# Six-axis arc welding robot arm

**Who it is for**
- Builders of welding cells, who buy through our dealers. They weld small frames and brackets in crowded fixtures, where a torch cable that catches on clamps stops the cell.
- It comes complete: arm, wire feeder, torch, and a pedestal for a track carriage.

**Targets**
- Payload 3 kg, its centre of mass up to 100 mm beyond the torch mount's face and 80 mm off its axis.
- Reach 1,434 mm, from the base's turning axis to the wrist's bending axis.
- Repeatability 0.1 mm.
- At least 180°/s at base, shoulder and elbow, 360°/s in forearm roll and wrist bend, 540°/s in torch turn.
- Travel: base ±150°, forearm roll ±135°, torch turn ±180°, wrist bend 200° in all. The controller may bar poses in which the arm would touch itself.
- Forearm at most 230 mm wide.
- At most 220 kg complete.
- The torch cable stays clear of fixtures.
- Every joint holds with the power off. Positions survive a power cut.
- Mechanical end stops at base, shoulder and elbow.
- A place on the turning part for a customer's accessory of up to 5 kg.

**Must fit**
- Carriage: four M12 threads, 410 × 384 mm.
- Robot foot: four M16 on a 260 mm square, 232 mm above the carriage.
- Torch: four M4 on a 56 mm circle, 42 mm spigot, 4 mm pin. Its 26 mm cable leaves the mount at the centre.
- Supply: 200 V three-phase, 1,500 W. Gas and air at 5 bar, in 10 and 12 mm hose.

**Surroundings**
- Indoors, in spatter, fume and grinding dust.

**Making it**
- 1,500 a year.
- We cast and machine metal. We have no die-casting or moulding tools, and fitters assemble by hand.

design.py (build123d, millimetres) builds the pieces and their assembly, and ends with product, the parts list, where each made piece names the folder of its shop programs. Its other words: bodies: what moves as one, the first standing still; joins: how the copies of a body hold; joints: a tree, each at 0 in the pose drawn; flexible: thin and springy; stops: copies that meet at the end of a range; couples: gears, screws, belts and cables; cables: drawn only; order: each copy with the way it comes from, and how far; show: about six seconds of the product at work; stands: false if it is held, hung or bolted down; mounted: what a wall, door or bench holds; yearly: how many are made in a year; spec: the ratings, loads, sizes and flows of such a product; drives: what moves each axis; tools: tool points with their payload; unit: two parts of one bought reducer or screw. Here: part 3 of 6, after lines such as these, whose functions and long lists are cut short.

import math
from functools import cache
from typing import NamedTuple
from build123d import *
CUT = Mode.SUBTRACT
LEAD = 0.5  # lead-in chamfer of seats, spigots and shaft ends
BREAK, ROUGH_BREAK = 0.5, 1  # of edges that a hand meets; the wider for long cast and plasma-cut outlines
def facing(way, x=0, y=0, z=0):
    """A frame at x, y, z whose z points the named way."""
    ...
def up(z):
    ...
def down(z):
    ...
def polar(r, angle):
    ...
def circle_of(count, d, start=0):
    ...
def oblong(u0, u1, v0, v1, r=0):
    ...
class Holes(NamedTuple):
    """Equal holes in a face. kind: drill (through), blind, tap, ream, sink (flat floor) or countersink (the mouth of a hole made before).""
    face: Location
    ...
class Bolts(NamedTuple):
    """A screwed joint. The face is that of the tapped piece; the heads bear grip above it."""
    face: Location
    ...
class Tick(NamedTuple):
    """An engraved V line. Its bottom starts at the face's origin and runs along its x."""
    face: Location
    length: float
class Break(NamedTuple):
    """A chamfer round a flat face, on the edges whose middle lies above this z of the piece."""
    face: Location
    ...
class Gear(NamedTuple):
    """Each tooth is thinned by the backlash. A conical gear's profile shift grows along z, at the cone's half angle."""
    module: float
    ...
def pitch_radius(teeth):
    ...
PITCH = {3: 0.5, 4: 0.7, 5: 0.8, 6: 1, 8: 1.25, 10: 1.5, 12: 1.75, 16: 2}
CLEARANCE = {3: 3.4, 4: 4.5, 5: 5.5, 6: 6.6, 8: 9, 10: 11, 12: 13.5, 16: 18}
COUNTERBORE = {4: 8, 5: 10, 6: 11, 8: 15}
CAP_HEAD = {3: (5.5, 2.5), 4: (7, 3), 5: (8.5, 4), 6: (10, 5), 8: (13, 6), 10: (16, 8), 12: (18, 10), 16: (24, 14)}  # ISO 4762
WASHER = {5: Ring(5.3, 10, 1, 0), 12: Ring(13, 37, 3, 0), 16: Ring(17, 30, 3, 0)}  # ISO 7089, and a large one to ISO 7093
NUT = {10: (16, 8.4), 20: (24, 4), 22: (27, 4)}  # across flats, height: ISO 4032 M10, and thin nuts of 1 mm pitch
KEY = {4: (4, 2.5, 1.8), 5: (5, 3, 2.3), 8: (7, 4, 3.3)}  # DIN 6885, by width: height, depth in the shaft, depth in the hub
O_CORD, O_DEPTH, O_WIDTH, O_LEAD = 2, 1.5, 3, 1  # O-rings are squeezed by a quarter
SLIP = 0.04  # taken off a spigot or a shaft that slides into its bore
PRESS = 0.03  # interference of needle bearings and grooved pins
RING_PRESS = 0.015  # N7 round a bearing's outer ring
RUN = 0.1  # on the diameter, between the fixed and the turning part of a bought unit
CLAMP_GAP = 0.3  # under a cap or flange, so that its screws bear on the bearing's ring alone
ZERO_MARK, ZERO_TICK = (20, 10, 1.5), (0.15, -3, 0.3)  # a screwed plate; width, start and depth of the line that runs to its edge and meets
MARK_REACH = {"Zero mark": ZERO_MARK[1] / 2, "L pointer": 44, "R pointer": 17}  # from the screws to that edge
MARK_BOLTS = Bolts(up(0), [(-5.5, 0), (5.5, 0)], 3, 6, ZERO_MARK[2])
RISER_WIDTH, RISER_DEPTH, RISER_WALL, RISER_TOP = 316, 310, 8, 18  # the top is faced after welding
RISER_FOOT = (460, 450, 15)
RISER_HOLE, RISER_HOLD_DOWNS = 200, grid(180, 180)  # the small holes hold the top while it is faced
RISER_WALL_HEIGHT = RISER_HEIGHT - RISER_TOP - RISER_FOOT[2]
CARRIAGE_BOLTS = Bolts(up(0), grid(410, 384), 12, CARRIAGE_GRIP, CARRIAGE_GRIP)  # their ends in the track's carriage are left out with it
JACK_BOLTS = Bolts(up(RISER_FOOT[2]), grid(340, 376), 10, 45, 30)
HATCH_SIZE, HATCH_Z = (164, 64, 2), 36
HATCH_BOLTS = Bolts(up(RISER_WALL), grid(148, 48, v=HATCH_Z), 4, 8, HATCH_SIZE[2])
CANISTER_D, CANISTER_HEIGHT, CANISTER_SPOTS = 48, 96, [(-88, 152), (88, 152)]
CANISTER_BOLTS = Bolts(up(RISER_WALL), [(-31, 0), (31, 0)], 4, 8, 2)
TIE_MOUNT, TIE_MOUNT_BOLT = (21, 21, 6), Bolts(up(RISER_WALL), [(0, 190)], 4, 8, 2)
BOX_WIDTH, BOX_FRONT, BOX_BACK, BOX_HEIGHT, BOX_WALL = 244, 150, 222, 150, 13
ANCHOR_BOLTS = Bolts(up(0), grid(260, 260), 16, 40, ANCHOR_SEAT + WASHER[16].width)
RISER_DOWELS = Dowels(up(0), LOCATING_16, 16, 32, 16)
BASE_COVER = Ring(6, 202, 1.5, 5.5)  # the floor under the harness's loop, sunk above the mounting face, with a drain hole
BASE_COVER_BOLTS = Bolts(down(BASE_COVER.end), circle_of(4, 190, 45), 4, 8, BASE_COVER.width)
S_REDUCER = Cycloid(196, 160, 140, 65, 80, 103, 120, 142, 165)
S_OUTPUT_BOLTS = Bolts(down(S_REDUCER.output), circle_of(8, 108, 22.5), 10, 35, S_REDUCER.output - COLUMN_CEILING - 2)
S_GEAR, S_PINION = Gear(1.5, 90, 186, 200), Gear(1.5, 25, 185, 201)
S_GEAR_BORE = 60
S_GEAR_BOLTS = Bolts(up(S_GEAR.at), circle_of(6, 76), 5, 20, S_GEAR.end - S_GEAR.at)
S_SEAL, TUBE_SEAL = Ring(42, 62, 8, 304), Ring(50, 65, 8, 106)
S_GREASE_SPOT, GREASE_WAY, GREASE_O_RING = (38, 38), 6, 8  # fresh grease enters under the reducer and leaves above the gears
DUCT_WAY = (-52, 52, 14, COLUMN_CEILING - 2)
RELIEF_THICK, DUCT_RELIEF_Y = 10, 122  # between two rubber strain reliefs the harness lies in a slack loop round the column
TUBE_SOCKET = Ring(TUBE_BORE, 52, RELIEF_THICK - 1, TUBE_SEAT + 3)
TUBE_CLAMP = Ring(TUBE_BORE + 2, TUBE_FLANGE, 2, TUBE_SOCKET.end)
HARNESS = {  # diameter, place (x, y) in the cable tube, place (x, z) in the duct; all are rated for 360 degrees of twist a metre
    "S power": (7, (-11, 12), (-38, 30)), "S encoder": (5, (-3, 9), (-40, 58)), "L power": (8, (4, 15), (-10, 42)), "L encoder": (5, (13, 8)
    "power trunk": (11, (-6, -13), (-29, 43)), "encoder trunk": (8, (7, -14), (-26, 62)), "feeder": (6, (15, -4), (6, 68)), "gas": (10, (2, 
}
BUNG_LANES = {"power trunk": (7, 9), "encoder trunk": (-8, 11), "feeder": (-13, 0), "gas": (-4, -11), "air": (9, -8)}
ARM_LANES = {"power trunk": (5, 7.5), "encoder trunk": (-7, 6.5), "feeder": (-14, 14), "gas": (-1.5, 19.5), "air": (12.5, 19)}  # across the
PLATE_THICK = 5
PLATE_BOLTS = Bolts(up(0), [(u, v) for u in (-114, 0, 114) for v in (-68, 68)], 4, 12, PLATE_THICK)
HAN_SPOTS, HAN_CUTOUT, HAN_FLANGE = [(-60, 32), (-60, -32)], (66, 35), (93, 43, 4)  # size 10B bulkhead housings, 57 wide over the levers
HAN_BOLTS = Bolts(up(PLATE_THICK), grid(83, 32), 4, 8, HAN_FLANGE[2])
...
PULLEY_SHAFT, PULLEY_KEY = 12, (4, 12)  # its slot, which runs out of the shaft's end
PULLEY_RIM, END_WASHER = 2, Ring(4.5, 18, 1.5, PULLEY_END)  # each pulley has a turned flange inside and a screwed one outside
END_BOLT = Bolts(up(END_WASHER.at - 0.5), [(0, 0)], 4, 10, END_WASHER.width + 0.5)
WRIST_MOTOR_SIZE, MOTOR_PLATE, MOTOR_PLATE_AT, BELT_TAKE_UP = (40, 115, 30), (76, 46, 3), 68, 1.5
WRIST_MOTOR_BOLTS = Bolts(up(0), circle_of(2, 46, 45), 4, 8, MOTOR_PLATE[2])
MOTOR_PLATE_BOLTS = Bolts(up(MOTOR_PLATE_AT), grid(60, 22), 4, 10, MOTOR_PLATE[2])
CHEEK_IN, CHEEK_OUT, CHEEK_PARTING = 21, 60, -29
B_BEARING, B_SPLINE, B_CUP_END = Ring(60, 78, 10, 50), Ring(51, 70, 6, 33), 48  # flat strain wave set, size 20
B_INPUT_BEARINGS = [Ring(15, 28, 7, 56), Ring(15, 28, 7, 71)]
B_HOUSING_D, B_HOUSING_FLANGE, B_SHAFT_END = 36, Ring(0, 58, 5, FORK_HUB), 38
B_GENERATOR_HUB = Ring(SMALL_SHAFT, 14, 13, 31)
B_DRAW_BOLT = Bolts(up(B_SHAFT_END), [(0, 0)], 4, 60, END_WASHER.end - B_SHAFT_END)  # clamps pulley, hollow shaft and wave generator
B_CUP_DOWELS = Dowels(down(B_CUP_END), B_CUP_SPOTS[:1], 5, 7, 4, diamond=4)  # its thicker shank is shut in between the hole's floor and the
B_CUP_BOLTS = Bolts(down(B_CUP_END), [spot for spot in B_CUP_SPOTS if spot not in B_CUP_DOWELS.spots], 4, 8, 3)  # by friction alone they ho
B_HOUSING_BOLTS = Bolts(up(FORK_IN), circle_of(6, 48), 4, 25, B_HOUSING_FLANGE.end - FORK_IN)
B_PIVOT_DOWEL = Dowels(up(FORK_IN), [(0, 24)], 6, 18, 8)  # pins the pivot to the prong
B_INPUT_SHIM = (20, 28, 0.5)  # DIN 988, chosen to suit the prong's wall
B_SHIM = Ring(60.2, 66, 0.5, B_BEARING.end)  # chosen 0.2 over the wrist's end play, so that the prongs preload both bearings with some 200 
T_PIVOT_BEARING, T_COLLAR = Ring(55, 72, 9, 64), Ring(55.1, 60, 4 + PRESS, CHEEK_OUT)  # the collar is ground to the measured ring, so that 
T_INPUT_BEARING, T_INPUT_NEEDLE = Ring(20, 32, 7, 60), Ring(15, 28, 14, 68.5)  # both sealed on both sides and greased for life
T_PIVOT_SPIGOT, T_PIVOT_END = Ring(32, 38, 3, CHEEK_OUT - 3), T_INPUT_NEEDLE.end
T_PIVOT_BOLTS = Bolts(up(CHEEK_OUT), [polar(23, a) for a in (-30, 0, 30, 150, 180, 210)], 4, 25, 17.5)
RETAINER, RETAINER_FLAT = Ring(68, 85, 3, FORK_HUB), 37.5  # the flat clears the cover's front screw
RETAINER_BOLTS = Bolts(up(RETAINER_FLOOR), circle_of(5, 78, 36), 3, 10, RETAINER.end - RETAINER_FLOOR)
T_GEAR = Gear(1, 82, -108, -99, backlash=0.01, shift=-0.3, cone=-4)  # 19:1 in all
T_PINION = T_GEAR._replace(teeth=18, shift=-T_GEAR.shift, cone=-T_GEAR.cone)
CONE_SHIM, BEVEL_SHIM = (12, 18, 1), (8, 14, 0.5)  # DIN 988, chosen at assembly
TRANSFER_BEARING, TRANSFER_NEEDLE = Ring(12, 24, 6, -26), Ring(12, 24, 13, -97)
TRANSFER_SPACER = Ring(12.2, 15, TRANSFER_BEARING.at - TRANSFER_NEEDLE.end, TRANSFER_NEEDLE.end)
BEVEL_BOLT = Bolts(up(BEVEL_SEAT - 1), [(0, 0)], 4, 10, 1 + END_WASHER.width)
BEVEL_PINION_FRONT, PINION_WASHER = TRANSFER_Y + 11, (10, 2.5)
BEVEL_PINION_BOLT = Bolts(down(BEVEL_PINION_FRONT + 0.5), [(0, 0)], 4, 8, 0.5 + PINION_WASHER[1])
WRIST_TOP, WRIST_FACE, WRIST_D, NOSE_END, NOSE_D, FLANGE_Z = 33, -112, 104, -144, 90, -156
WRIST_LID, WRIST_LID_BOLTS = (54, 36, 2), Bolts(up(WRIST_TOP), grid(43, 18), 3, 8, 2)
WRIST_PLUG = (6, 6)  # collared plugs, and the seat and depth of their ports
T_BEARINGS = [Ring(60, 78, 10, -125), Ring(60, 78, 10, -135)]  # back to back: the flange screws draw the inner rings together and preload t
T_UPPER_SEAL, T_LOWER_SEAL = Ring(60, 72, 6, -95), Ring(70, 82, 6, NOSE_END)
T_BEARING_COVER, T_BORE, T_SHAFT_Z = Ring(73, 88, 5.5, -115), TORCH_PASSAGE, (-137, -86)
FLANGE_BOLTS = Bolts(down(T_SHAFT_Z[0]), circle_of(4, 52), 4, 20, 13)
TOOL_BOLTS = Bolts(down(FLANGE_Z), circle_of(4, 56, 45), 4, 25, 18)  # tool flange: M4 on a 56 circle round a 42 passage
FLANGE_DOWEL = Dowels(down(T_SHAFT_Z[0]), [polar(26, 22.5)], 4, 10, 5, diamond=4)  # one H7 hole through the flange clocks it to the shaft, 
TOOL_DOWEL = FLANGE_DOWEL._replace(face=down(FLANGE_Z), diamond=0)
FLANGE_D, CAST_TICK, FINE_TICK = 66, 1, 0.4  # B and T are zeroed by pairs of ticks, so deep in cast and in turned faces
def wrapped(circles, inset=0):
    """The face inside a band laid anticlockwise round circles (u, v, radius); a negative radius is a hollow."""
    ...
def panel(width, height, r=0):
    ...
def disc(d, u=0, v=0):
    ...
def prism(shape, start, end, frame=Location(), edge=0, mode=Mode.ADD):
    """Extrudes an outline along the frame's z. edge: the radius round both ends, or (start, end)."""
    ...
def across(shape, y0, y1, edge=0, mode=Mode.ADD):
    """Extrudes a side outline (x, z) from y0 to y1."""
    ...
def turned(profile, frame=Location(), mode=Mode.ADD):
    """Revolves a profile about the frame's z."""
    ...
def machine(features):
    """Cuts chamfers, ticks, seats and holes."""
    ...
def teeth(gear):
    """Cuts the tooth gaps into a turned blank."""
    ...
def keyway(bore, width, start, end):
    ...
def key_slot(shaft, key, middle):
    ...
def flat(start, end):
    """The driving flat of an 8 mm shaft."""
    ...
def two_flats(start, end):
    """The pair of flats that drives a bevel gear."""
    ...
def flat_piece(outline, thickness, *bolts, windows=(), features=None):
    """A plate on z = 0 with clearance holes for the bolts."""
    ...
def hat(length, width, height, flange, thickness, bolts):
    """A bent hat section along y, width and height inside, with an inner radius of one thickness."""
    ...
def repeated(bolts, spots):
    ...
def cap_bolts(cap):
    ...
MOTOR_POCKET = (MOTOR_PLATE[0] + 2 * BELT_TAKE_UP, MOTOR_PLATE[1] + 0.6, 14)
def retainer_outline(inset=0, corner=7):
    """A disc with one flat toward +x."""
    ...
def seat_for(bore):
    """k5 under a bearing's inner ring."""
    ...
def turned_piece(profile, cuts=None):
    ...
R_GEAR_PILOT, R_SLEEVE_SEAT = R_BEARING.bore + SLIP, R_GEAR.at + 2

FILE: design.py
R_GEAR_PROFILE = [(R_GEAR_BORE, R_SLEEVE_SEAT), (R_GEAR_PILOT, R_SLEEVE_SEAT), (R_GEAR_PILOT, R_GEAR.at, LEAD), (R_GEAR.tip, R_GEAR.at, 1.5), (R_GEAR.tip, R_GEAR.end), (119, R_GEAR.end),
                  (119, R_BEARING.at, LEAD), (R_GEAR_PILOT, R_BEARING.at, LEAD), (R_GEAR_PILOT, R_SHAFT_END - CLAMP_GAP), (R_GEAR_BORE, R_SHAFT_END - CLAMP_GAP)]
R_GEAR_CUTS = {"screw holes": R_GEAR_BOLTS._replace(grip=R_SHAFT_END - R_SLEEVE_SEAT).clear()}


def make_r_gear():
    with BuildPart() as gear:
        turned(R_GEAR_PROFILE)
        teeth(R_GEAR)
        machine(R_GEAR_CUTS)
    return gear.part


R_SLEEVE_PROFILE = [(R_GEAR_BORE, R_SLEEVE_END, 1), (R_BACK_SEAL.bore, R_SLEEVE_END, 1), (R_BACK_SEAL.bore, R_SLEEVE_SEAT, LEAD), (R_GEAR_BORE, R_SLEEVE_SEAT, LEAD)]
R_SLEEVE_CUTS = {"counterbores": R_GEAR_BOLTS.sunk(R_SHAFT_END - R_SLEEVE_END)._replace(d=7.5), "screw holes": R_GEAR_BOLTS.clear()._replace(depth=R_GEAR_BOLTS.grip - R_SHAFT_END + R_SLEEVE_SEAT)}


def make_r_seal_sleeve():
    return turned_piece(R_SLEEVE_PROFILE, R_SLEEVE_CUTS)


R_CAP_PROFILE = [(134, R_BEARING.end), (R_BEARING.d - SLIP, R_BEARING.end, LEAD), (R_BEARING.d - SLIP, R_FRONT + CLAMP_GAP), (163, R_FRONT + CLAMP_GAP), (163, R_FRONT_SEAL.end, 1), (R_FRONT_SEAL.d, R_FRONT_SEAL.end, LEAD), (R_FRONT_SEAL.d, R_FRONT_SEAL.at), (134, R_FRONT_SEAL.at)]
R_CAP_CUTS = {"screw holes": R_CAP_BOLTS.clear(), "mark screws": MARK_BOLTS.tapped().on(R_CAP_MARK)}


def make_r_cap():
    return turned_piece(R_CAP_PROFILE, R_CAP_CUTS)


def on_taper(z):
    return POD_TAPER_D - POD_TAPER * (z - R_PINION.at), z


POD_SEAT, POD_KEY_AT, CUP_PILOT = POD_FRONT_BEARING.bore, (R_PINION.at + POD_COLLAR.at) / 2, 13
POD_KEY_SEAT, POD_SHAFT_END = on_taper(POD_KEY_AT)[0], POD_DRAW_BOLT.face.position.Z
PINION_SHAFT_PROFILE = [(0, R_CUP_END - 3), (CUP_PILOT - SLIP, R_CUP_END - 3, LEAD), (CUP_PILOT - SLIP, R_CUP_END), (34, R_CUP_END, LEAD), (34, POD_BACK_BEARING.at), (seat_for(POD_BACK_BEARING.bore), POD_BACK_BEARING.at),
                        (seat_for(POD_BACK_BEARING.bore), R_PINION.at - POD_FLOAT, LEAD), on_taper(R_PINION.at - POD_FLOAT), on_taper(POD_COLLAR.at - POD_FLOAT), (POD_SEAT - 0.01, POD_COLLAR.at - POD_FLOAT),
                        (POD_SEAT - 0.01, POD_SHAFT_END, LEAD), (0, POD_SHAFT_END)]
PINION_SHAFT_CUTS = {"cup screws": R_CUP_BOLTS.tapped(), "draw screw": POD_DRAW_BOLT.tapped()}
DRAW_SEAT, DRAW_FLANGE = POD_SHAFT_END + POD_DRAW_BOLT.grip, POD_FRONT_BEARING.end
DRAW_WASHER_PROFILE = [(CLEARANCE[6], POD_SHAFT_END + POD_FLOAT), (POD_SEAT - SLIP, POD_SHAFT_END + POD_FLOAT, 0.3), (POD_SEAT - SLIP, DRAW_FLANGE), (28, DRAW_FLANGE), (28, DRAW_FLANGE + 1.5), (23, DRAW_FLANGE + 4),
                       (COUNTERBORE[6], DRAW_FLANGE + 4), (COUNTERBORE[6], DRAW_SEAT), (CLEARANCE[6], DRAW_SEAT)]


def make_draw_washer():
    return turned_piece(DRAW_WASHER_PROFILE)


def make_r_pinion_shaft():
    with BuildPart() as shaft:
        turned(PINION_SHAFT_PROFILE)
        turned([corner[:2] for corner in oblong(SHAFT_GROOVE.bore, SHAFT_GROOVE.d + 1, SHAFT_GROOVE.at, SHAFT_GROOVE.end)], mode=CUT)
        key_slot(POD_KEY_SEAT, POD_KEY, POD_KEY_AT)
        machine(PINION_SHAFT_CUTS)
    return shaft.part


# Two tension springs of 230 N twist the loose half of the pinion against the keyed half, and take up the backlash to the rated 18 N m of R.
LONG_PINS = [(-SPRING_SPAN / 2, SPRING_OFFSET), (SPRING_SPAN / 2, -SPRING_OFFSET)]
SHORT_PINS = [(-u, v) for u, v in LONG_PINS]
PIN_D, PIN_END, SPLIT_FLOOR = 4, R_SPLIT.at + 8, R_SPLIT.at + SPLIT_WEB
SPRING_WINDOW = [(-14, SPRING_OFFSET, 5.5), (7, SPRING_OFFSET - 2.5, 3.2), (7, SPRING_OFFSET + 2.5, 3.2)]
LOCK_BOLT = Bolts(Rot(Z=-PINION_TURN) * up(R_PINION.end), [LOCK_SPOT], 4, 10, SPLIT_WEB)
R_PINION_PROFILE = [(*on_taper(R_PINION.at), LEAD), (R_PINION.tip, R_PINION.at), (R_PINION.tip, R_PINION.end, LEAD), (POD_COLLAR.d - PRESS, R_PINION.end, 0.3), (POD_COLLAR.d - PRESS, POD_COLLAR.at), on_taper(POD_COLLAR.at)]
R_PINION_CUTS = {"spring pins": Holes(up(R_PINION.end), LONG_PINS, PIN_D, R_PINION.end - R_PINION.at + 1, "ream"), "lock screw": LOCK_BOLT.tapped()}
R_PINION_KEYWAY = (POD_KEY_SEAT, POD_KEY[0], R_PINION.at, R_PINION.end)
R_SPLIT_PROFILE = [(POD_COLLAR.d + SLIP, R_SPLIT.at, LEAD), (R_SPLIT.tip, R_SPLIT.at), (R_SPLIT.tip, R_SPLIT.end, 1.5), (SPLIT_DISH, R_SPLIT.end, LEAD), (SPLIT_DISH, SPLIT_FLOOR), (POD_COLLAR.d + SLIP, SPLIT_FLOOR, LEAD)]
R_SPLIT_CUTS = {"spring pins": Holes(up(SPLIT_FLOOR), SHORT_PINS, PIN_D, SPLIT_WEB + 1, "ream"), "lock screw": LOCK_BOLT.clear()}
COLLAR_PROFILE = [(POD_SEAT + SLIP, POD_COLLAR.at, LEAD), (POD_COLLAR.d, POD_COLLAR.at, 0.3), (POD_COLLAR.d, SPLIT_FLOOR + SPLIT_PLAY), (34, SPLIT_FLOOR + SPLIT_PLAY), (34, POD_COLLAR.end - 4), (29.5, POD_COLLAR.end), (POD_SEAT + SLIP, POD_COLLAR.end, LEAD)]


def make_r_pinion():
    with BuildPart() as gear:
        turned(R_PINION_PROFILE)
        teeth(R_PINION)
        keyway(*R_PINION_KEYWAY)
        machine(R_PINION_CUTS)
    return gear.part


def make_r_split_gear():
    with BuildPart() as gear:
        turned(R_SPLIT_PROFILE)
        teeth(R_SPLIT)
        for angle in (0, 180):
            prism(wrapped(SPRING_WINDOW), R_SPLIT.at, SPLIT_FLOOR, Rot(Z=angle), mode=CUT)
        machine(R_SPLIT_CUTS)
    return gear.part


def make_r_collar():
    return turned_piece(COLLAR_PROFILE)


MOTOR_BASE_PROFILE = [(R_MOTOR_SIZE[2], R_MOTOR_X, LEAD), (POD_D - 1, R_MOTOR_X, 1.5), (POD_D - 1, R_BACK, LEAD),
                      (R_SPLINE.d + 2 * O_WIDTH, R_BACK), (R_SPLINE.d + 2 * O_WIDTH, R_BACK - O_DEPTH), (R_SPLINE.d, R_BACK - O_DEPTH, 0.3), (R_SPLINE.d, R_MOTOR_SEAL.end + 4),
                      (R_MOTOR_SEAL.d, R_MOTOR_SEAL.end + 4, LEAD), (R_MOTOR_SEAL.d, R_MOTOR_SEAL.at), (22, R_MOTOR_SEAL.at), (22, R_MOTOR_X + 4), (R_MOTOR_SIZE[2], R_MOTOR_X + 4)]
MOTOR_BASE_CUTS = {name: holes.on(Rot(Z=-MOTOR_BASE_TURN)) for name, holes in {"counterbores": R_BASE_BOLTS.sunk(R_BACK - R_MOTOR_X), "screw holes": R_BASE_BOLTS.clear(), "motor screws": R_MOTOR_BOLTS.tapped()}.items()}
MOTOR_BASE_CUTS |= {"plug seat": Holes(MOTOR_BASE_PLUG * up(2), [(0, 0)], 12, 2, "sink"), "grease inlet": Holes(MOTOR_BASE_PLUG, [(0, 0)], WRIST_PLUG[0], 16, "tap")}


def make_r_motor_base():
    return turned_piece(MOTOR_BASE_PROFILE, MOTOR_BASE_CUTS)


B_NEAR, B_FAR = B_INPUT_BEARINGS
B_PIVOT_PROFILE = [(9, B_CUP_END - 3), (CUP_PILOT - SLIP, B_CUP_END - 3, 0.3), (CUP_PILOT - SLIP, B_CUP_END), (32, B_CUP_END, 0.3), (32, B_BEARING.at), (seat_for(B_BEARING.bore), B_BEARING.at, LEAD), (seat_for(B_BEARING.bore), B_SHIM.end),
                   (64.5, B_SHIM.end), (64.5, FORK_IN, LEAD), (B_HOUSING_D, FORK_IN, LEAD), (B_HOUSING_D, B_NEAR.at), (26.5, B_NEAR.at), (26.5, B_NEAR.at - 1), (9, B_NEAR.at - 1)]
B_PIVOT_CUTS = {"housing screws": B_HOUSING_BOLTS.tapped(14), "prong dowel": B_PIVOT_DOWEL.tight(), "cup screws": B_CUP_BOLTS.tapped(10), "cup dowel": B_CUP_DOWELS.tight()}


def make_b_pivot():
    return turned_piece(B_PIVOT_PROFILE, B_PIVOT_CUTS)


B_SPIGOT_END, B_HOUSING_LIP = B_NEAR.at + CLAMP_GAP, B_FAR.end + B_INPUT_SHIM[2]  # the spigot stops short in the pivot, so that the screws clamp the prong
B_HOUSING_PROFILE = [(B_NEAR.d, B_SPIGOT_END, LEAD), (B_HOUSING_D - SLIP, B_SPIGOT_END, LEAD), (B_HOUSING_D - SLIP, FORK_HUB), (B_HOUSING_FLANGE.d, FORK_HUB), (B_HOUSING_FLANGE.d, B_HOUSING_FLANGE.end, LEAD),
                     (B_HOUSING_D, B_HOUSING_FLANGE.end), (B_HOUSING_D, B_FAR.end + 3, LEAD), (24, B_FAR.end + 3), (24, B_HOUSING_LIP), (B_NEAR.d, B_HOUSING_LIP)]

B_HOUSING_CUTS = {"screw holes": B_HOUSING_BOLTS.clear()._replace(depth=B_HOUSING_FLANGE.width),
                  "way for the dowel": Holes(up(B_HOUSING_FLANGE.end), B_PIVOT_DOWEL.spots, CLEARANCE[B_PIVOT_DOWEL.d], B_HOUSING_FLANGE.width)}


def make_b_input_housing():
    return turned_piece(B_HOUSING_PROFILE, B_HOUSING_CUTS)


SHAFT_END = END_BOLT.face.position.Z
PULLEY_KEY_AT = SHAFT_END - (PULLEY_KEY[1] - PULLEY_KEY[0]) / 2


def pulley_seat(bearing):
    """The shoulder stops short of the bearing's face, so that the pulley is clamped against its inner ring."""
    return [(seat_for(bearing.bore), bearing.end - 0.5, 0.3), (PULLEY_SHAFT, bearing.end - 0.5), (PULLEY_SHAFT, SHAFT_END, LEAD)]


FLATTED_D, B_SHAFT_BORE = SMALL_SHAFT - 0.02, CLEARANCE[B_DRAW_BOLT.m]
B_SHAFT_PROFILE = [(B_SHAFT_BORE, B_SHAFT_END), (FLATTED_D, B_SHAFT_END, LEAD), (FLATTED_D, B_NEAR.at), (seat_for(B_NEAR.bore), B_NEAR.at, LEAD), (seat_for(B_NEAR.bore), B_NEAR.end), (17.5, B_NEAR.end),
                   (17.5, B_FAR.at), (seat_for(B_FAR.bore), B_FAR.at), *pulley_seat(B_FAR), (B_SHAFT_BORE, SHAFT_END)]
B_SHAFT_FLAT = (B_SHAFT_END, B_GENERATOR_HUB.end + 1)


def input_shaft(profile, flats, span, cuts):
    with BuildPart() as shaft:
        turned(profile)
        flats(*span)
        key_slot(PULLEY_SHAFT, PULLEY_KEY, PULLEY_KEY_AT)
        machine(cuts)
    return shaft.part


def make_b_input_shaft():
    return input_shaft(B_SHAFT_PROFILE, flat, B_SHAFT_FLAT, {})


T_SHAFT_FLAT = (BEVEL_PINION_BOLT.face.position.Z, T_INPUT_BEARING.at - 1.5)
T_INPUT_PROFILE = [(0, T_SHAFT_FLAT[0]), (SMALL_SHAFT, T_SHAFT_FLAT[0], 0.3), (SMALL_SHAFT, T_SHAFT_FLAT[1]), (23, T_SHAFT_FLAT[1]), (23, T_INPUT_BEARING.at), (seat_for(T_INPUT_BEARING.bore), T_INPUT_BEARING.at),
                   (seat_for(T_INPUT_BEARING.bore), T_INPUT_NEEDLE.at, LEAD), (seat_for(T_INPUT_NEEDLE.bore), T_INPUT_NEEDLE.at), *pulley_seat(T_INPUT_NEEDLE), (0, SHAFT_END)]
T_INPUT_CUTS = {"pulley screw": END_BOLT.tapped(), "pinion screw": BEVEL_PINION_BOLT.tapped()}


def make_t_input_shaft():
    return input_shaft(T_INPUT_PROFILE, two_flats, T_SHAFT_FLAT, T_INPUT_CUTS)


T_PIVOT_PROFILE = [(T_INPUT_BEARING.d - RING_PRESS, T_PIVOT_SPIGOT.at, LEAD), (T_PIVOT_SPIGOT.d - SLIP, T_PIVOT_SPIGOT.at, LEAD), (T_PIVOT_SPIGOT.d - SLIP, CHEEK_OUT), (T_PIVOT_BEARING.bore, CHEEK_OUT, LEAD), (T_PIVOT_BEARING.bore, T_PIVOT_BEARING.end),
                   (59.5, T_PIVOT_BEARING.end), (59.5, T_PIVOT_END, LEAD), (T_INPUT_NEEDLE.d - PRESS, T_PIVOT_END, LEAD), (T_INPUT_NEEDLE.d - PRESS, T_INPUT_NEEDLE.at),
                   (25, T_INPUT_NEEDLE.at), (25, T_INPUT_BEARING.end + 0.5), (29, T_INPUT_BEARING.end + 0.5), (29, T_INPUT_BEARING.end), (T_INPUT_BEARING.d - RING_PRESS, T_INPUT_BEARING.end)]
T_PIVOT_CUTS = {"counterbores": T_PIVOT_BOLTS.sunk(T_PIVOT_END - CHEEK_OUT), "screw holes": T_PIVOT_BOLTS.clear()}


def make_t_pivot():
    return turned_piece(T_PIVOT_PROFILE, T_PIVOT_CUTS)


def ring_profile(ring):
    return [(ring.bore, ring.at, 0.3), (ring.d, ring.at, 0.3), (ring.d, ring.end, 0.3), (ring.bore, ring.end, 0.3)]


def make_t_pivot_collar():
    return turned_piece(ring_profile(T_COLLAR))


SPACER_PROFILE = [(TRANSFER_SPACER.bore, TRANSFER_SPACER.at), *ring_profile(TRANSFER_SPACER)[1:3], (TRANSFER_SPACER.bore, TRANSFER_SPACER.end)]


def make_transfer_spacer():
    return turned_piece(SPACER_PROFILE)


T_COVER = T_BEARING_COVER._replace(d=T_BEARING_COVER.d - SLIP / 2, width=T_BEARING_COVER.width + PRESS)  # ground to the measured stack, so that it nips the outer rings


def make_t_bearing_cover():
    return turned_piece(ring_profile(T_COVER))


TRANSFER_FLAT = (TRANSFER_BEARING.end, BEVEL_BOLT.face.position.Z)
TRANSFER_SHOULDER = TRANSFER_NEEDLE.at - CONE_SHIM[2]
TRANSFER_PROFILE = [(0, T_PINION.at), *T_PINION.rim(), (16, T_PINION.end), (16, TRANSFER_SHOULDER), (TRANSFER_BEARING.bore, TRANSFER_SHOULDER), (TRANSFER_BEARING.bore, TRANSFER_FLAT[0] - 1, 0.3),
                    (SMALL_SHAFT, TRANSFER_FLAT[0] - 1), (SMALL_SHAFT, TRANSFER_FLAT[1], 0.3), (0, TRANSFER_FLAT[1])]
TRANSFER_CUTS = {"end screw": BEVEL_BOLT.tapped()}


def make_transfer_shaft():
    with BuildPart() as shaft:
        turned(TRANSFER_PROFILE)
        teeth(T_PINION)
        two_flats(*TRANSFER_FLAT)
        machine(TRANSFER_CUTS)
    return shaft.part


T_JOURNAL = seat_for(T_BEARINGS[0].bore)
T_OUTPUT_PROFILE = [(T_BORE, T_SHAFT_Z[0], LEAD), (T_JOURNAL, T_SHAFT_Z[0], LEAD), (T_JOURNAL, T_BEARINGS[0].end), (64.5, T_BEARINGS[0].end), (64.5, T_GEAR.at), *T_GEAR.rim(),
                    (T_UPPER_SEAL.bore, T_GEAR.end), (T_UPPER_SEAL.bore, T_SHAFT_Z[1], 1), (T_BORE, T_SHAFT_Z[1], 3)]
T_OUTPUT_CUTS = {"flange screws": FLANGE_BOLTS.tapped(), "flange dowel": FLANGE_DOWEL.tight()}


def make_t_output_shaft():
    with BuildPart() as shaft:
        turned(T_OUTPUT_PROFILE)
        teeth(T_GEAR)
        machine(T_OUTPUT_CUTS)
    return shaft.part


FLANGE_PROFILE = [(T_BORE, FLANGE_Z, LEAD), (FLANGE_D, FLANGE_Z, LEAD), (FLANGE_D, NOSE_END - 3), (T_LOWER_SEAL.bore, NOSE_END - 1), (T_LOWER_SEAL.bore, T_LOWER_SEAL.end + 0.5), (64.5, T_BEARINGS[1].at),
                  (T_JOURNAL + SLIP / 2, T_BEARINGS[1].at, 0.3), (T_JOURNAL + SLIP / 2, T_SHAFT_Z[0] - CLAMP_GAP), (T_BORE, T_SHAFT_Z[0] - CLAMP_GAP)]
FLANGE_CUTS = {"counterbores": FLANGE_BOLTS.sunk(T_SHAFT_Z[0] - FLANGE_Z), "screw holes": FLANGE_BOLTS.clear(), "tool screws": TOOL_BOLTS.tapped(),
               "dowel hole": TOOL_DOWEL.tight()._replace(depth=T_SHAFT_Z[0] - FLANGE_Z + 1), "T zero tick": Tick(facing("+X", FLANGE_D / 2 - FINE_TICK, 0, FLANGE_Z - 1) * Rot(Z=90), 8)}


def make_tool_flange():
    return turned_piece(FLANGE_PROFILE, FLANGE_CUTS)


def pulley_d(count):
    return 2 * (pitch_radius(count) - BELT_CORD)


def groove_outline(count):
    width, depth = GROOVE
    floor = pulley_d(count) / 2 - depth + width / 2
    return [(floor, 0, width / 2), (floor + 4, 0, width / 2)]


def grooves(count, start, end):
    gap = Solid.extrude(Pos(Z=start) * wrapped(groove_outline(count)), (0, 0, end - start))
    with PolarLocations(0, count):
        add(gap, mode=CUT)


def pulley_rim(count):
    d = pulley_d(count)
    return [(d + 2 * PULLEY_RIM, PULLEY_AT), (d + 2 * PULLEY_RIM, PULLEY_TEETH_AT), (d, PULLEY_TEETH_AT), (d, PULLEY_END)]


def motor_pulley_profile(count):
    hub = PULLEY_HUB.d - SLIP
    return [(SMALL_SHAFT, PULLEY_HUB.at, 0.3), (hub, PULLEY_HUB.at, LEAD), (hub, PULLEY_AT), *pulley_rim(count), (SMALL_SHAFT, PULLEY_END, 0.3)]


def wrist_pulley_profile(count, bearing):
    return [(PULLEY_SHAFT, bearing.end, LEAD), (19, bearing.end), (19, PULLEY_AT), *pulley_rim(count), (PULLEY_SHAFT, PULLEY_END, 0.3)]


SET_SCREW_CUTS = {"set screw": Holes(facing("+X", PULLEY_HUB.d / 2 + 0.1, 0, SET_SCREW_AT), [(0, 0)], 3, 7, "tap")}


def make_motor_pulley(count):
    with BuildPart() as pulley:
        turned(motor_pulley_profile(count))
        grooves(count, PULLEY_TEETH_AT, PULLEY_END)
        machine(SET_SCREW_CUTS)
    return pulley.part


def make_wrist_pulley(count, bearing):
    with BuildPart() as pulley:
        turned(wrist_pulley_profile(count, bearing))
        grooves(count, PULLEY_TEETH_AT, PULLEY_END)
        keyway(PULLEY_SHAFT, PULLEY_KEY[0], bearing.end, PULLEY_END)
    return pulley.part


def make_pulley_flange(count, bolt):
    return flat_piece(disc(round(pulley_d(count) + 2 * PULLEY_RIM)), END_WASHER.width, bolt)


FLYWHEEL_CUTS = {"way to the pulley screw": Holes(facing("+X", FLYWHEEL.d / 2, 0, SET_SCREW_AT), [(0, 0)], CLEARANCE[3], 12),
                 "set screw": Holes(facing("-X", -FLYWHEEL.d / 2, 0, SET_SCREW_AT), [(0, 0)], 3, 13, "tap")}


def make_flywheel():
    return turned_piece(ring_profile(FLYWHEEL), FLYWHEEL_CUTS)


# ---- Plate and sheet
RISER_FOOT_CUTS = {"jack screws": JACK_BOLTS.tapped(RISER_FOOT[2] + 3)}
RISER_TOP_CUTS = {"anchor threads": ANCHOR_BOLTS.tapped(RISER_TOP + 4).on(up(RISER_TOP)), "dowel holes": RISER_DOWELS.tight()._replace(face=up(RISER_TOP), depth=RISER_TOP + 4),
                  "hold-down holes": Holes(up(RISER_TOP + 2), RISER_HOLD_DOWNS, CLEARANCE[6], RISER_TOP + 2)}
RISER_FRONT_CUTS = {"hatch screws": HATCH_BOLTS.tapped(RISER_WALL + 2), "canister screws": repeated(CANISTER_BOLTS, CANISTER_SPOTS).tapped(RISER_WALL + 2),
                    "tie mount screw": TIE_MOUNT_BOLT.tapped(RISER_WALL + 2)}
RISER_FOOT_EDGES = {"upper edge": Break(up(RISER_FOOT[2]))}
RISER_TOP_EDGES = {"upper edge": Break(up(RISER_TOP), ROUGH_BREAK)}


def make_riser_foot():
    return flat_piece(panel(*RISER_FOOT[:2], 8), RISER_FOOT[2], CARRIAGE_BOLTS, windows=[disc(RISER_HOLE)], features=RISER_FOOT_CUTS | RISER_FOOT_EDGES)


def make_riser_top():
    return flat_piece(panel(RISER_WIDTH, RISER_DEPTH, 3), RISER_TOP, windows=[disc(RISER_HOLE)], features=RISER_TOP_CUTS | RISER_TOP_EDGES)


def riser_wall(width):
    return oblong(-width / 2, width / 2, 0, RISER_WALL_HEIGHT)


def riser_end_wall(**cuts):
    """It covers the ends of both sides, so that its upright outer edges are the riser's corners."""
    with BuildPart() as wall:
        add(flat_piece(riser_wall(RISER_WIDTH), RISER_WALL, **cuts))
        chamfer(wall.faces().sort_by(Axis.Z)[-1].outer_wire().edges().filter_by(Axis.Y), BREAK)
    return wall.part


def make_riser_front():
    return riser_end_wall(windows=[Pos(Y=HATCH_Z) * panel(124, 44, 10)], features=RISER_FRONT_CUTS)


def make_riser_back():
    return riser_end_wall()


def make_riser_side():
    return flat_piece(riser_wall(RISER_DEPTH - 2 * RISER_WALL), RISER_WALL)


def make_riser_hatch():
    return flat_piece(Pos(Y=HATCH_Z) * panel(*HATCH_SIZE[:2], 3), HATCH_SIZE[2], HATCH_BOLTS)


def through(bolts, thickness):
    """The threads of these bolts, right through a plate that stands on z = 0."""
    return Holes(up(thickness), bolts.spots, bolts.m, thickness + 2 * PITCH[bolts.m] + 0.1, "tap")


BATTERY_SPOT = tuple(BATTERY_FACE.position)[:2]
CONNECTOR_PLATE_CUTS = {"housing screws": through(repeated(HAN_BOLTS, HAN_SPOTS), PLATE_THICK), "battery plate screws": through(repeated(BATTERY_PLATE_BOLTS, [BATTERY_SPOT]), PLATE_THICK),
                        "earth screws": through(EARTH_BOLT._replace(spots=EARTH_BOLT.spots + BOND_BOLT.spots), PLATE_THICK)}


def make_connector_plate():
    windows = [Pos(*spot) * panel(*HAN_CUTOUT, 2) for spot in HAN_SPOTS] + [Pos(*BATTERY_SPOT) * panel(*BATTERY_WINDOW, 3)]
    windows += [disc(d + 0.5, *spot) for spot, d in [(USER_SOCKET_SPOT, USER_SOCKET_D), *INLETS.values()]]
    return flat_piece(panel(BOX_WIDTH - 2, BOX_HEIGHT - 2, 8), PLATE_THICK, PLATE_BOLTS, windows=windows, features=CONNECTOR_PLATE_CUTS)


STANDOFF_D = 4.2
STANDOFF_SPOTS = repeated(BOARD_BOLTS, [(0, BOARD_V)]).spots
STRAP_PLACE = down(0) * Pos(Y=-BATTERY_V) * Rot(Z=90)
BATTERY_PLATE_CUTS = {"standoffs": Holes(up(BATTERY_PLATE[2]), STANDOFF_SPOTS, STANDOFF_D, BATTERY_PLATE[2]),
                      "holder screws": through(STRAP_BOLTS._replace(spots=[(0, BATTERY_V + u) for u, _ in STRAP_BOLTS.spots]), BATTERY_PLATE[2])}


def make_battery_plate():
    return flat_piece(panel(*BATTERY_PLATE[:2], 4), BATTERY_PLATE[2], BATTERY_PLATE_BOLTS, features=BATTERY_PLATE_CUTS)


HOLDER = (24, BATTERY_SIZE[1] + 1, HOLDER_HEIGHT, 15, STRAP_BOLTS.grip, STRAP_BOLTS)
GUARD = (*GUARD_SIZE, 22, GUARD_BOLTS.grip, GUARD_BOLTS)


def make_battery_holder():
    return hat(*HOLDER)


def make_harness_guard():
    return hat(*GUARD)


def make_duct_relief():
    """A rubber block, squeezed into the duct. The knife slit from each hole to the edge is left out."""
    left, right, low, high = DUCT_WAY
    return flat_piece(oblong(left - 1, right + 1, low - 1, high + 1, 11), RELIEF_THICK, windows=[disc(d, *spot) for d, _, spot in HARNESS.values()])


def make_tube_relief():
    """A rubber bung, which the clamp ring squeezes against the shoulder of the cable tube. Its knife slits are left out."""
    return flat_piece(disc(TUBE_SOCKET.d + 1), RELIEF_THICK, windows=[disc(d, *spot) for d, spot, _ in HARNESS.values()])


@cache
def make_harness_bung():
    """Squeezed against the shoulder of its seat, it closes on the five lines. Its knife slits are left out."""
    return flat_piece(disc(TUBE_SOCKET.d + 1), RELIEF_THICK, windows=[disc(HARNESS[name][0], *spot) for name, spot in BUNG_LANES.items()])


@cache
def make_saddle_liner():
    """A rubber block, which the saddle squeezes onto the arm. Its knife slits are left out."""
    half, height = SADDLE_ROOM[0] / 2 + 1, SADDLE_ROOM[1] + 1.5
    return flat_piece([(-half, 0), (half, 0), (half, height, 7), (-half, height, 7)], RELIEF_THICK, windows=[disc(HARNESS[name][0], *spot) for name, spot in ARM_LANES.items()])


OUTLET_HOLES = [(BRANCHES.get(name) or HARNESS[name][0], spot) for name, spot in OUTLET_LANES.items()]


def make_outlet_seal():
    """A rubber block, squeezed into the elbow's window. Its knife slits are left out."""
    right, left, low, high = OUTLET
    return flat_piece(oblong(right - 1, left + 1, low - 1, high + 1, 6), RELIEF_THICK, windows=[disc(d, *spot) for d, spot in OUTLET_HOLES])


def make_base_cover():
    return flat_piece(disc(BASE_COVER.d), BASE_COVER.width, BASE_COVER_BOLTS, windows=[disc(BASE_COVER.bore)])


@cache
def make_tube_clamp_ring():
    return flat_piece(disc(TUBE_CLAMP.d), TUBE_CLAMP.width, TUBE_BOLTS, windows=[disc(TUBE_CLAMP.bore)])


def make_lead_relief():
    """A rubber block, squeezed into the slot under the R axis. Its knife slits are left out."""
    back, front, right, left = LEAD_SLOT
    return flat_piece(oblong(back - 0.5, front + 0.5, right - 0.5, left + 0.5, 6.5), RELIEF_THICK, windows=[disc(WRIST_LEAD_D, *spot) for spot in LEAD_SPOTS])


def make_battery_board():
    return flat_piece(panel(*BOARD_SIZE[:2]), BOARD_SIZE[2], windows=[disc(3.2, *spot) for spot in BOARD_BOLTS.spots])


PAD_CUTS = {"screw holes": PAD_BOLTS.clear(), "spare threads": through(PAD_SPARE_BOLTS, PAD_SIZE[2]), "dowel holes": Holes(up(PAD_SIZE[2]), PAD_DOWELS, 6, PAD_SIZE[2])}


def make_side_pad():
    return flat_piece(panel(*PAD_SIZE[:2], 5), PAD_SIZE[2], features=PAD_CUTS)


def make_hub_cap(cap):
    return flat_piece(disc(cap[1]), CAP_THICK, cap_bolts(cap))


def make_screw_ring(bolts):
    circle, width = 2 * bolts.spots[0][0], CLEARANCE[bolts.m] + 10
    return flat_piece(disc(circle + width), SCREW_RING, bolts, windows=[disc(circle - width)])


def make_junction_cover():
    return flat_piece([(x, -z, r) for x, z, r in JUNCTION_COVER], JUNCTION_BOLTS.grip, JUNCTION_BOLTS)


def make_junction_gasket():
    return flat_piece(wrapped(JUNCTION, 0.2 - REBATE_WIDTH), GASKET_THICK, windows=[wrapped(JUNCTION)])


def socket_size(kind):
    plug = PLUGS[f"Wrist {kind} plug"]
    return plug.width + 2 * SOCKET_WALL, plug.depth + 2 * SOCKET_WALL


def make_socket_plate():
    windows = [Pos(*spot) * panel(width + 2 * SOCKET_CATCH + 0.1, depth + 0.2) for kind, spot in SOCKET_SPOTS.items() for width, depth in [socket_size(kind)]]
    return flat_piece(wrapped([(x, -z, r) for x, z, r in SOCKET_PLATE[::-1]]), SOCKET_BOLTS.grip, SOCKET_BOLTS, windows=windows)


def make_b_preload_shim():
    return flat_piece(disc(B_SHIM.d), B_SHIM.width, windows=[disc(B_SHIM.bore)])


def make_r_back_cover():
    return flat_piece(disc(146), BACK_COVER_BOLTS.grip, BACK_COVER_BOLTS, windows=[disc(GUIDE_BUSH.d), disc(POD_D + 1, POD_SPOT[0], -POD_SPOT[1])])


def make_top_cover():
    length, width, thick = TOP_COVER
    outline = [(-length / 2, -width / 2, 14), (length / 2, -width / 2, 2), (length / 2, width / 2, 2), (-length / 2, width / 2, 14)]
    return flat_piece(outline, thick, TOP_COVER_BOLTS, STRIP_BOLTS)


def make_cover_strip():
    return flat_piece(Pos(STRIP_U, 0) * panel(*STRIP_SIZE[:2], 2), STRIP_SIZE[2], STRIP_BOLTS)


def make_motor_plate():
    slots = [wrapped([(u + way * BELT_TAKE_UP, v, CLEARANCE[4] / 2) for way in (1, -1)]) for u, v in MOTOR_PLATE_BOLTS.spots]
    return flat_piece(panel(*MOTOR_PLATE[:2], MOTOR_POCKET[2]), MOTOR_PLATE[2], WRIST_MOTOR_BOLTS, windows=[disc(WRIST_MOTOR_SIZE[2] + 0.5), *slots])


def make_bearing_retainer():
    return flat_piece(retainer_outline(), RETAINER.width, RETAINER_BOLTS, windows=[disc(RETAINER.bore)])


def make_wrist_lid():
    return flat_piece(panel(*WRIST_LID[:2], 8), WRIST_LID[2], WRIST_LID_BOLTS)


@cache
def make_zero_mark(name):
    (length, width, thick), (line, start, depth), reach = ZERO_MARK, ZERO_TICK, MARK_REACH[name]
    outline = oblong(-length / 2, length / 2, -width / 2, width / 2, 1)
    if reach > width / 2:
        outline[3:3] = [(3, reach, 1), (-3, reach, 1)]
    with BuildPart() as mark:
        add(flat_piece(outline, thick, MARK_BOLTS))
        prism(oblong(-line / 2, line / 2, start, reach), thick - depth, thick, mode=CUT)
    return mark.part


def make_end_washer():
    return flat_piece(disc(END_WASHER.d), END_WASHER.width, END_BOLT)

def make_pinion_washer():
    return flat_piece(disc(PINION_WASHER[0]), PINION_WASHER[1], BEVEL_PINION_BOLT)


def make_rod_plate():
    return flat_piece(panel(*ROD_PLATE[:2], 3), ROD_PLATE[2], ROD_BOLTS)


def make_feeder_bracket():
    t, top, outer = BRACKET_THICK, BRACKET_TOP, BRACKET_Y + BRACKET_THICK
    with BuildPart() as bracket:
        prism([(BRACKET_EDGE, top), (BRACKET_EDGE, top - t), (BRACKET_Y, top - t, t), (BRACKET_Y, top - 3 * t), (outer, top - 3 * t), (outer, top, 2 * t)], *BRACKET_X, facing("+X"))
        across([*BRACKET_WEB, (BRACKET_X[0], top - 3 * t), (BRACKET_X[1], top - 3 * t)], BRACKET_Y, outer)
        machine({"lug screws": BRACKET_BOLTS.clear(), "feeder screws": BUSH_HOLES})
    return bracket.part


def make_feeder_insulator():
    return flat_piece(oblong(BRACKET_X[0] - 2, BRACKET_X[1] + 2, 1 - FEEDER_HALF, FEEDER_HALF, 3), FEEDER_INSULATOR, windows=[disc(BUSH_HOLES.d, u, -v) for u, v in BUSH_HOLES.spots])


def bent_path(start, heading, toward, runs, radius):
    """Straights, each followed by a bend, all in one plane."""
    here, heading, toward, edges = Vector(start), Vector(heading), Vector(toward), []
    for length, angle in runs:
        edges.append(Edge.make_line(here, here + heading * length))
        here += heading * length
        if angle:
            centre, about = here + toward * radius, Axis((0, 0, 0), heading.cross(toward))
            arc = [centre - toward.rotate(about, angle * t) * radius for t in (0, 0.5, 1)]
            edges.append(Edge.make_three_point_arc(*arc))
            here, heading, toward = arc[2], heading.rotate(about, angle), toward.rotate(about, angle)
    return Wire(edges)


ROD_PATH = bent_path(ROD_START, (-1, 0, 0), (0, 0, -1), ROD_RUNS, ROD_BEND_R)


def make_conduit_rod():
    with BuildPart() as rod:
        sweep(facing("-X", *ROD_START) * disc(ROD_D), ROD_PATH)
    return rod.part


# ---- Bought pieces, to their catalogue sizes
def hexagon(flats):
    return circle_of(6, flats / math.cos(math.pi / 6))


@cache
def make_screw(m, length):
    head, key = CAP_HEAD[m]
    with BuildPart() as screw:
        turned([(0, -length), (m, -length, min(0.12 * m, 0.6)), (m, 0), (head, 0), (head, m, 0.08 * m), (0, m)])
        prism(hexagon(key), 0.45 * m, m, mode=CUT)
    return screw.part


@cache
def make_set_screw(m, length):
    with BuildPart() as screw:
        turned([(0, -length), (m, -length, 0.12 * m), (m, 0), (0, 0)])
        prism(hexagon(m / 2), -m / 2, 0, mode=CUT)
    return screw.part


@cache
def make_washer(m):
    bore, d, thick, _ = WASHER[m]
    return turned_piece([(bore, 0), (d, 0), (d, thick), (bore, thick)])


@cache
def make_nut(m):
    flats, height = NUT[m]
    return flat_piece(hexagon(flats), height, windows=[disc(m)])


def make_circlip():
    with BuildPart() as clip:
        prism(disc(CIRCLIP.d), CIRCLIP.at, CIRCLIP.end)
        prism(disc(CIRCLIP.bore + 2, 1), CIRCLIP.at, CIRCLIP.end, mode=CUT)
        for angle in (20, -20):
            prism(disc(6, *polar(21.4, angle)), CIRCLIP.at, CIRCLIP.end)
            prism(disc(2.5, *polar(21.4, angle)), CIRCLIP.at, CIRCLIP.end, mode=CUT)
        prism(oblong(0, CIRCLIP.d, -5, 5), CIRCLIP.at, CIRCLIP.end, mode=CUT)
    return clip.part


def make_shaft_circlip():
    bore, span = SHAFT_GROOVE.bore, (SHAFT_GROOVE.at, SHAFT_GROOVE.at + SHAFT_CIRCLIP)
    with BuildPart() as clip:
        prism(disc(bore + 5, -1), *span)
        for angle in (14, -14):
            prism(disc(5.5, *polar(16.5, angle)), *span)
            prism(disc(2, *polar(16.5, angle)), *span, mode=CUT)
        prism(disc(bore), *span, mode=CUT)
        prism(oblong(0, bore, -1.5, 1.5), *span, mode=CUT)
    return clip.part


@cache
def make_pin(length):
    """A grooved pin. Its ridges are drawn as a step, and the neck for the spring's eye is left out."""
    grooved = length - PIN_END + SPLIT_FLOOR
    return turned_piece([(0, 0), (PIN_D + PRESS, 0, 0.3), (PIN_D + PRESS, grooved), (PIN_D, grooved + 1), (PIN_D, length, 0.3), (0, length)])


def make_standoff():
    return turned_piece([(3, 0), (STANDOFF_D, 0), (STANDOFF_D, BOARD_STANDOFF), (3, BOARD_STANDOFF)])


@cache
def make_key(shaft, key, round_end=False):
    """It fills the straight part of its slot, and may fill the inner end too."""
    (width, length), (height, sunk, _) = key, KEY[key[0]]
    with BuildPart() as piece:
        for outline in [panel(width, length - width), *[disc(width, 0, (width - length) / 2)] * round_end]:
            prism(outline, shaft / 2 - sunk, shaft / 2 - sunk + height, facing("+X"))
    return piece.part


@cache
def make_bearing_ring(bore, d, width, inner):
    """One ring of a rolling bearing; the row of balls or rollers is drawn as a ridge on the inner one."""
    gap, middle = (d - bore) / 6, width / 2
    land, crest = (bore + d) / 2 - gap, (bore + d) / 2 + gap
    race = [(land, 0), (land, middle - gap), (crest, middle), (land, middle + gap), (land, width)]
    if inner:
        return turned_piece([(bore, 0, 0.3), *race, (bore, width, 0.3)])
    race = [(land + 2 * gap, 0), (land + 2 * gap, 0.4), (land + RUN, 0.4), *[(a + RUN, z) for a, z in race[1:-1]], (land + RUN, width - 0.4), (land + 2 * gap, width - 0.4), (land + 2 * gap, width)]
    return turned_piece([(d, 0, 0.3), *race, (d, width, 0.3)])


def make_needle_cage(ring):
    """A needle bearing without inner ring; its rollers are drawn as their envelope."""
    return turned_piece(ring_profile(ring._replace(bore=ring.bore + SLIP)))


def make_lip_seal(ring):
    """Open toward -z. Its lip is drawn as it lies on the shaft, without the garter spring."""
    bore, d, width, _ = ring
    web = (bore + 2 * d) / 3
    return turned_piece([(d, 0, 0.3), (d, width, 0.3), (bore + 1, width), (bore - 0.1, 0.35 * width), (bore + 1.5, 0.2 * width), (bore + 3, width - 1.5), (web, width - 1.5), (web, 0)])


def make_pod_cap():
    bore, d, _, at = POD_CAP
    return turned_piece([(0, POD_CAP.end), (0, POD_CAP.end - 1.2), (bore, POD_CAP.end - 1.2), (bore, at), (d + PRESS, at, 0.3), (d + PRESS, POD_CAP.end, 0.3)])


@cache
def make_o_ring(bore):
    with BuildPart() as ring:
        Torus((bore + O_CORD) / 2, O_CORD / 2)
    return ring.part


def main_bearings(reducer, gap):
    """The parting between case and carrier, with the two rows of the built-in angular contact bearing."""
    d = reducer.carrier - SLIP + gap
    return [point for z in (reducer.flange + 4, reducer.end - 8) for point in ((d, z - 5), (d + 10, z), (d, z + 5))]


CASE_GROOVE = 5  # from the flange to the middle of the O-ring's groove


def make_reducer_case(reducer, bolts):
    bore, nose, d, floor = reducer.carrier - SLIP + RUN, reducer.flange - 8, reducer.spigot - SLIP, reducer.spigot - 2 * O_DEPTH
    near, far = (reducer.face + CASE_GROOVE + side * O_WIDTH / 2 for side in (-1, 1))
    return turned_piece([(bore, reducer.end), *main_bearings(reducer, RUN)[::-1], (bore, nose), (reducer.spigot, nose, LEAD), (reducer.spigot, reducer.flange), (reducer.d, reducer.flange, 1), (reducer.d, reducer.face, LEAD),
                         (d, reducer.face), (d, near), (floor, near), (floor, far), (d, far), (d, reducer.end, 1)], {"flange holes": bolts.clear()})


S_HUB_COLLAR = [(S_REDUCER.bore - RUN, 146), (S_REDUCER.bore + 10 - RUN, 151), (S_REDUCER.bore - RUN, 156)]


def make_reducer_carrier(reducer, bolts, *dowels):
    z, d = reducer.output, reducer.carrier - SLIP
    inner, outer = (reducer.o_ring + O_CORD + side * O_WIDTH for side in (-1, 1))
    hollow = [(reducer.bore, reducer.end), *[(a + RUN, b) for a, b in S_HUB_COLLAR[::-1]]]
    solid = [(32, reducer.end), (32, reducer.end - 8), (reducer.bore, reducer.end - 8)]
    return turned_piece([(reducer.bore, z, LEAD), (inner, z), (inner, z + O_DEPTH), (outer, z + O_DEPTH), (outer, z), (d, z, LEAD), *main_bearings(reducer, 0), (d, reducer.end),
                         *(hollow if reducer is S_REDUCER else solid)], {"output threads": bolts.tapped(), **{"dowel hole": pins.mate() for pins in dowels}})


def make_s_reducer_carrier():
    """Its grease way leads from the output face to the foot of the bore, just above the seal."""
    z, level, at = S_REDUCER.output, TUBE_SEAL.end + 4, Pos(*S_GREASE_SPOT)
    inner, outer = (GREASE_O_RING + O_CORD + side * O_WIDTH for side in (-1, 1))
    with BuildPart() as carrier:
        add(make_reducer_carrier(S_REDUCER, S_OUTPUT_BOLTS))
        turned([(inner, z), (outer, z), (outer, z + O_DEPTH), (inner, z + O_DEPTH)], at, CUT)
        prism(disc(GREASE_WAY - 1), z, level + 3, at, mode=CUT)
        prism(disc(GREASE_WAY - 2), 0, math.hypot(*S_GREASE_SPOT), Plane((0, 0, level), z_dir=at.position).location, mode=CUT)
    return carrier.part


def make_s_reducer_hub():
    bore, d = TUBE_SEAL.bore + 3, S_REDUCER.bore - RUN
    return turned_piece([(bore, 132), (d, 132), *S_HUB_COLLAR, (d, S_GEAR.at - 12), (90, S_GEAR.at - 12), (90, S_GEAR.at), (S_GEAR_BORE - SLIP, S_GEAR.at), (S_GEAR_BORE - SLIP, S_GEAR.at + 5, LEAD), (bore, S_GEAR.at + 5)],
                        {"gear threads": S_GEAR_BOLTS.tapped()})


SUN = Gear(1.25, 14, -65, -53)
SUN_BOLT = Bolts(down(L_MOTOR_Y - SERVO_SHAFT_LENGTH), [(0, 0)], 5, 65, L_MOTOR_Y - SERVO_SHAFT_LENGTH - SUN.at)


@cache
def make_reducer_input_gear():
    floor, top = SUN_BOLT.face.position.Z, L_MOTOR_Y - 4
    with BuildPart() as gear:
        turned([(5.5, SUN.at), (SUN.tip, SUN.at), (SUN.tip, SUN.end), (14, SUN.end), (14, floor - 8), (L_SEAL.bore, floor - 4), (L_SEAL.bore, top, LEAD), (SERVO_SHAFT, top, LEAD), (SERVO_SHAFT, floor), (5.5, floor)])
        teeth(SUN)
        keyway(SERVO_SHAFT, SERVO_KEY, floor, top)
    return gear.part


PLUG_D, SIGNAL_PLUG_D = 20, 12
SHAFT_THREAD = Holes(down(-SERVO_SHAFT_LENGTH), [(0, 0)], 5, 14, "tap")


def socket(face, d, size):
    """A terminal box under a threaded, keyed receptacle."""
    prism(panel(size, size, 3), -26, 0, face, edge=(0, 1.5))
    prism(disc(d), 0, 6, face)


def sunk_screw(m, seat, scallop):
    """The head of one of a unit's own screws, in a scallop of its rim."""
    head, key = CAP_HEAD[m]
    prism(disc(scallop), 0, ENCODER_LENGTH, seat, mode=CUT)
    prism(disc(head), 0, m, seat)
    prism(hexagon(key), 0.45 * m, m, seat, mode=CUT)


@cache
def make_servo_frame(watts):
    stack, bore = SERVO_STACK[watts], SERVO_ROTOR_D[watts] + 1
    with BuildPart() as motor:
        prism(panel(SERVO_SQUARE, SERVO_SQUARE, 9), 0, stack - 26)
        for u, v in SERVO_BOLTS.spots:
            prism(Pos(1.25 * u, 1.25 * v) * panel(31, 31, 7), SERVO_BOLTS.grip, stack, mode=CUT)
        prism(Face(panel(SERVO_SQUARE + 2, SERVO_SQUARE + 2).outer_wire(), [panel(SERVO_SQUARE - 1.5, SERVO_SQUARE - 1.5).outer_wire()]), 24, 25, mode=CUT)
        prism([polar(r, 7.5 * k + a) for k in range(48) for r, a in ((40, 0), (43, 0.8), (43, 3.7), (40, 4.5))], stack - 26, stack)
        turned([(0, -3), (SERVO_PILOT - 0.02, -3, LEAD), (SERVO_PILOT - 0.02, 0), (0, 0)])
        turned([(0, -3), (20 + RUN, -3), (20 + RUN, 15.95), (bore, 15.95), (bore, stack - 15.95), (20 + RUN, stack - 15.95), (20 + RUN, stack), (0, stack)], mode=CUT)
        machine({"flange holes": SERVO_BOLTS.clear()})
    return motor.part
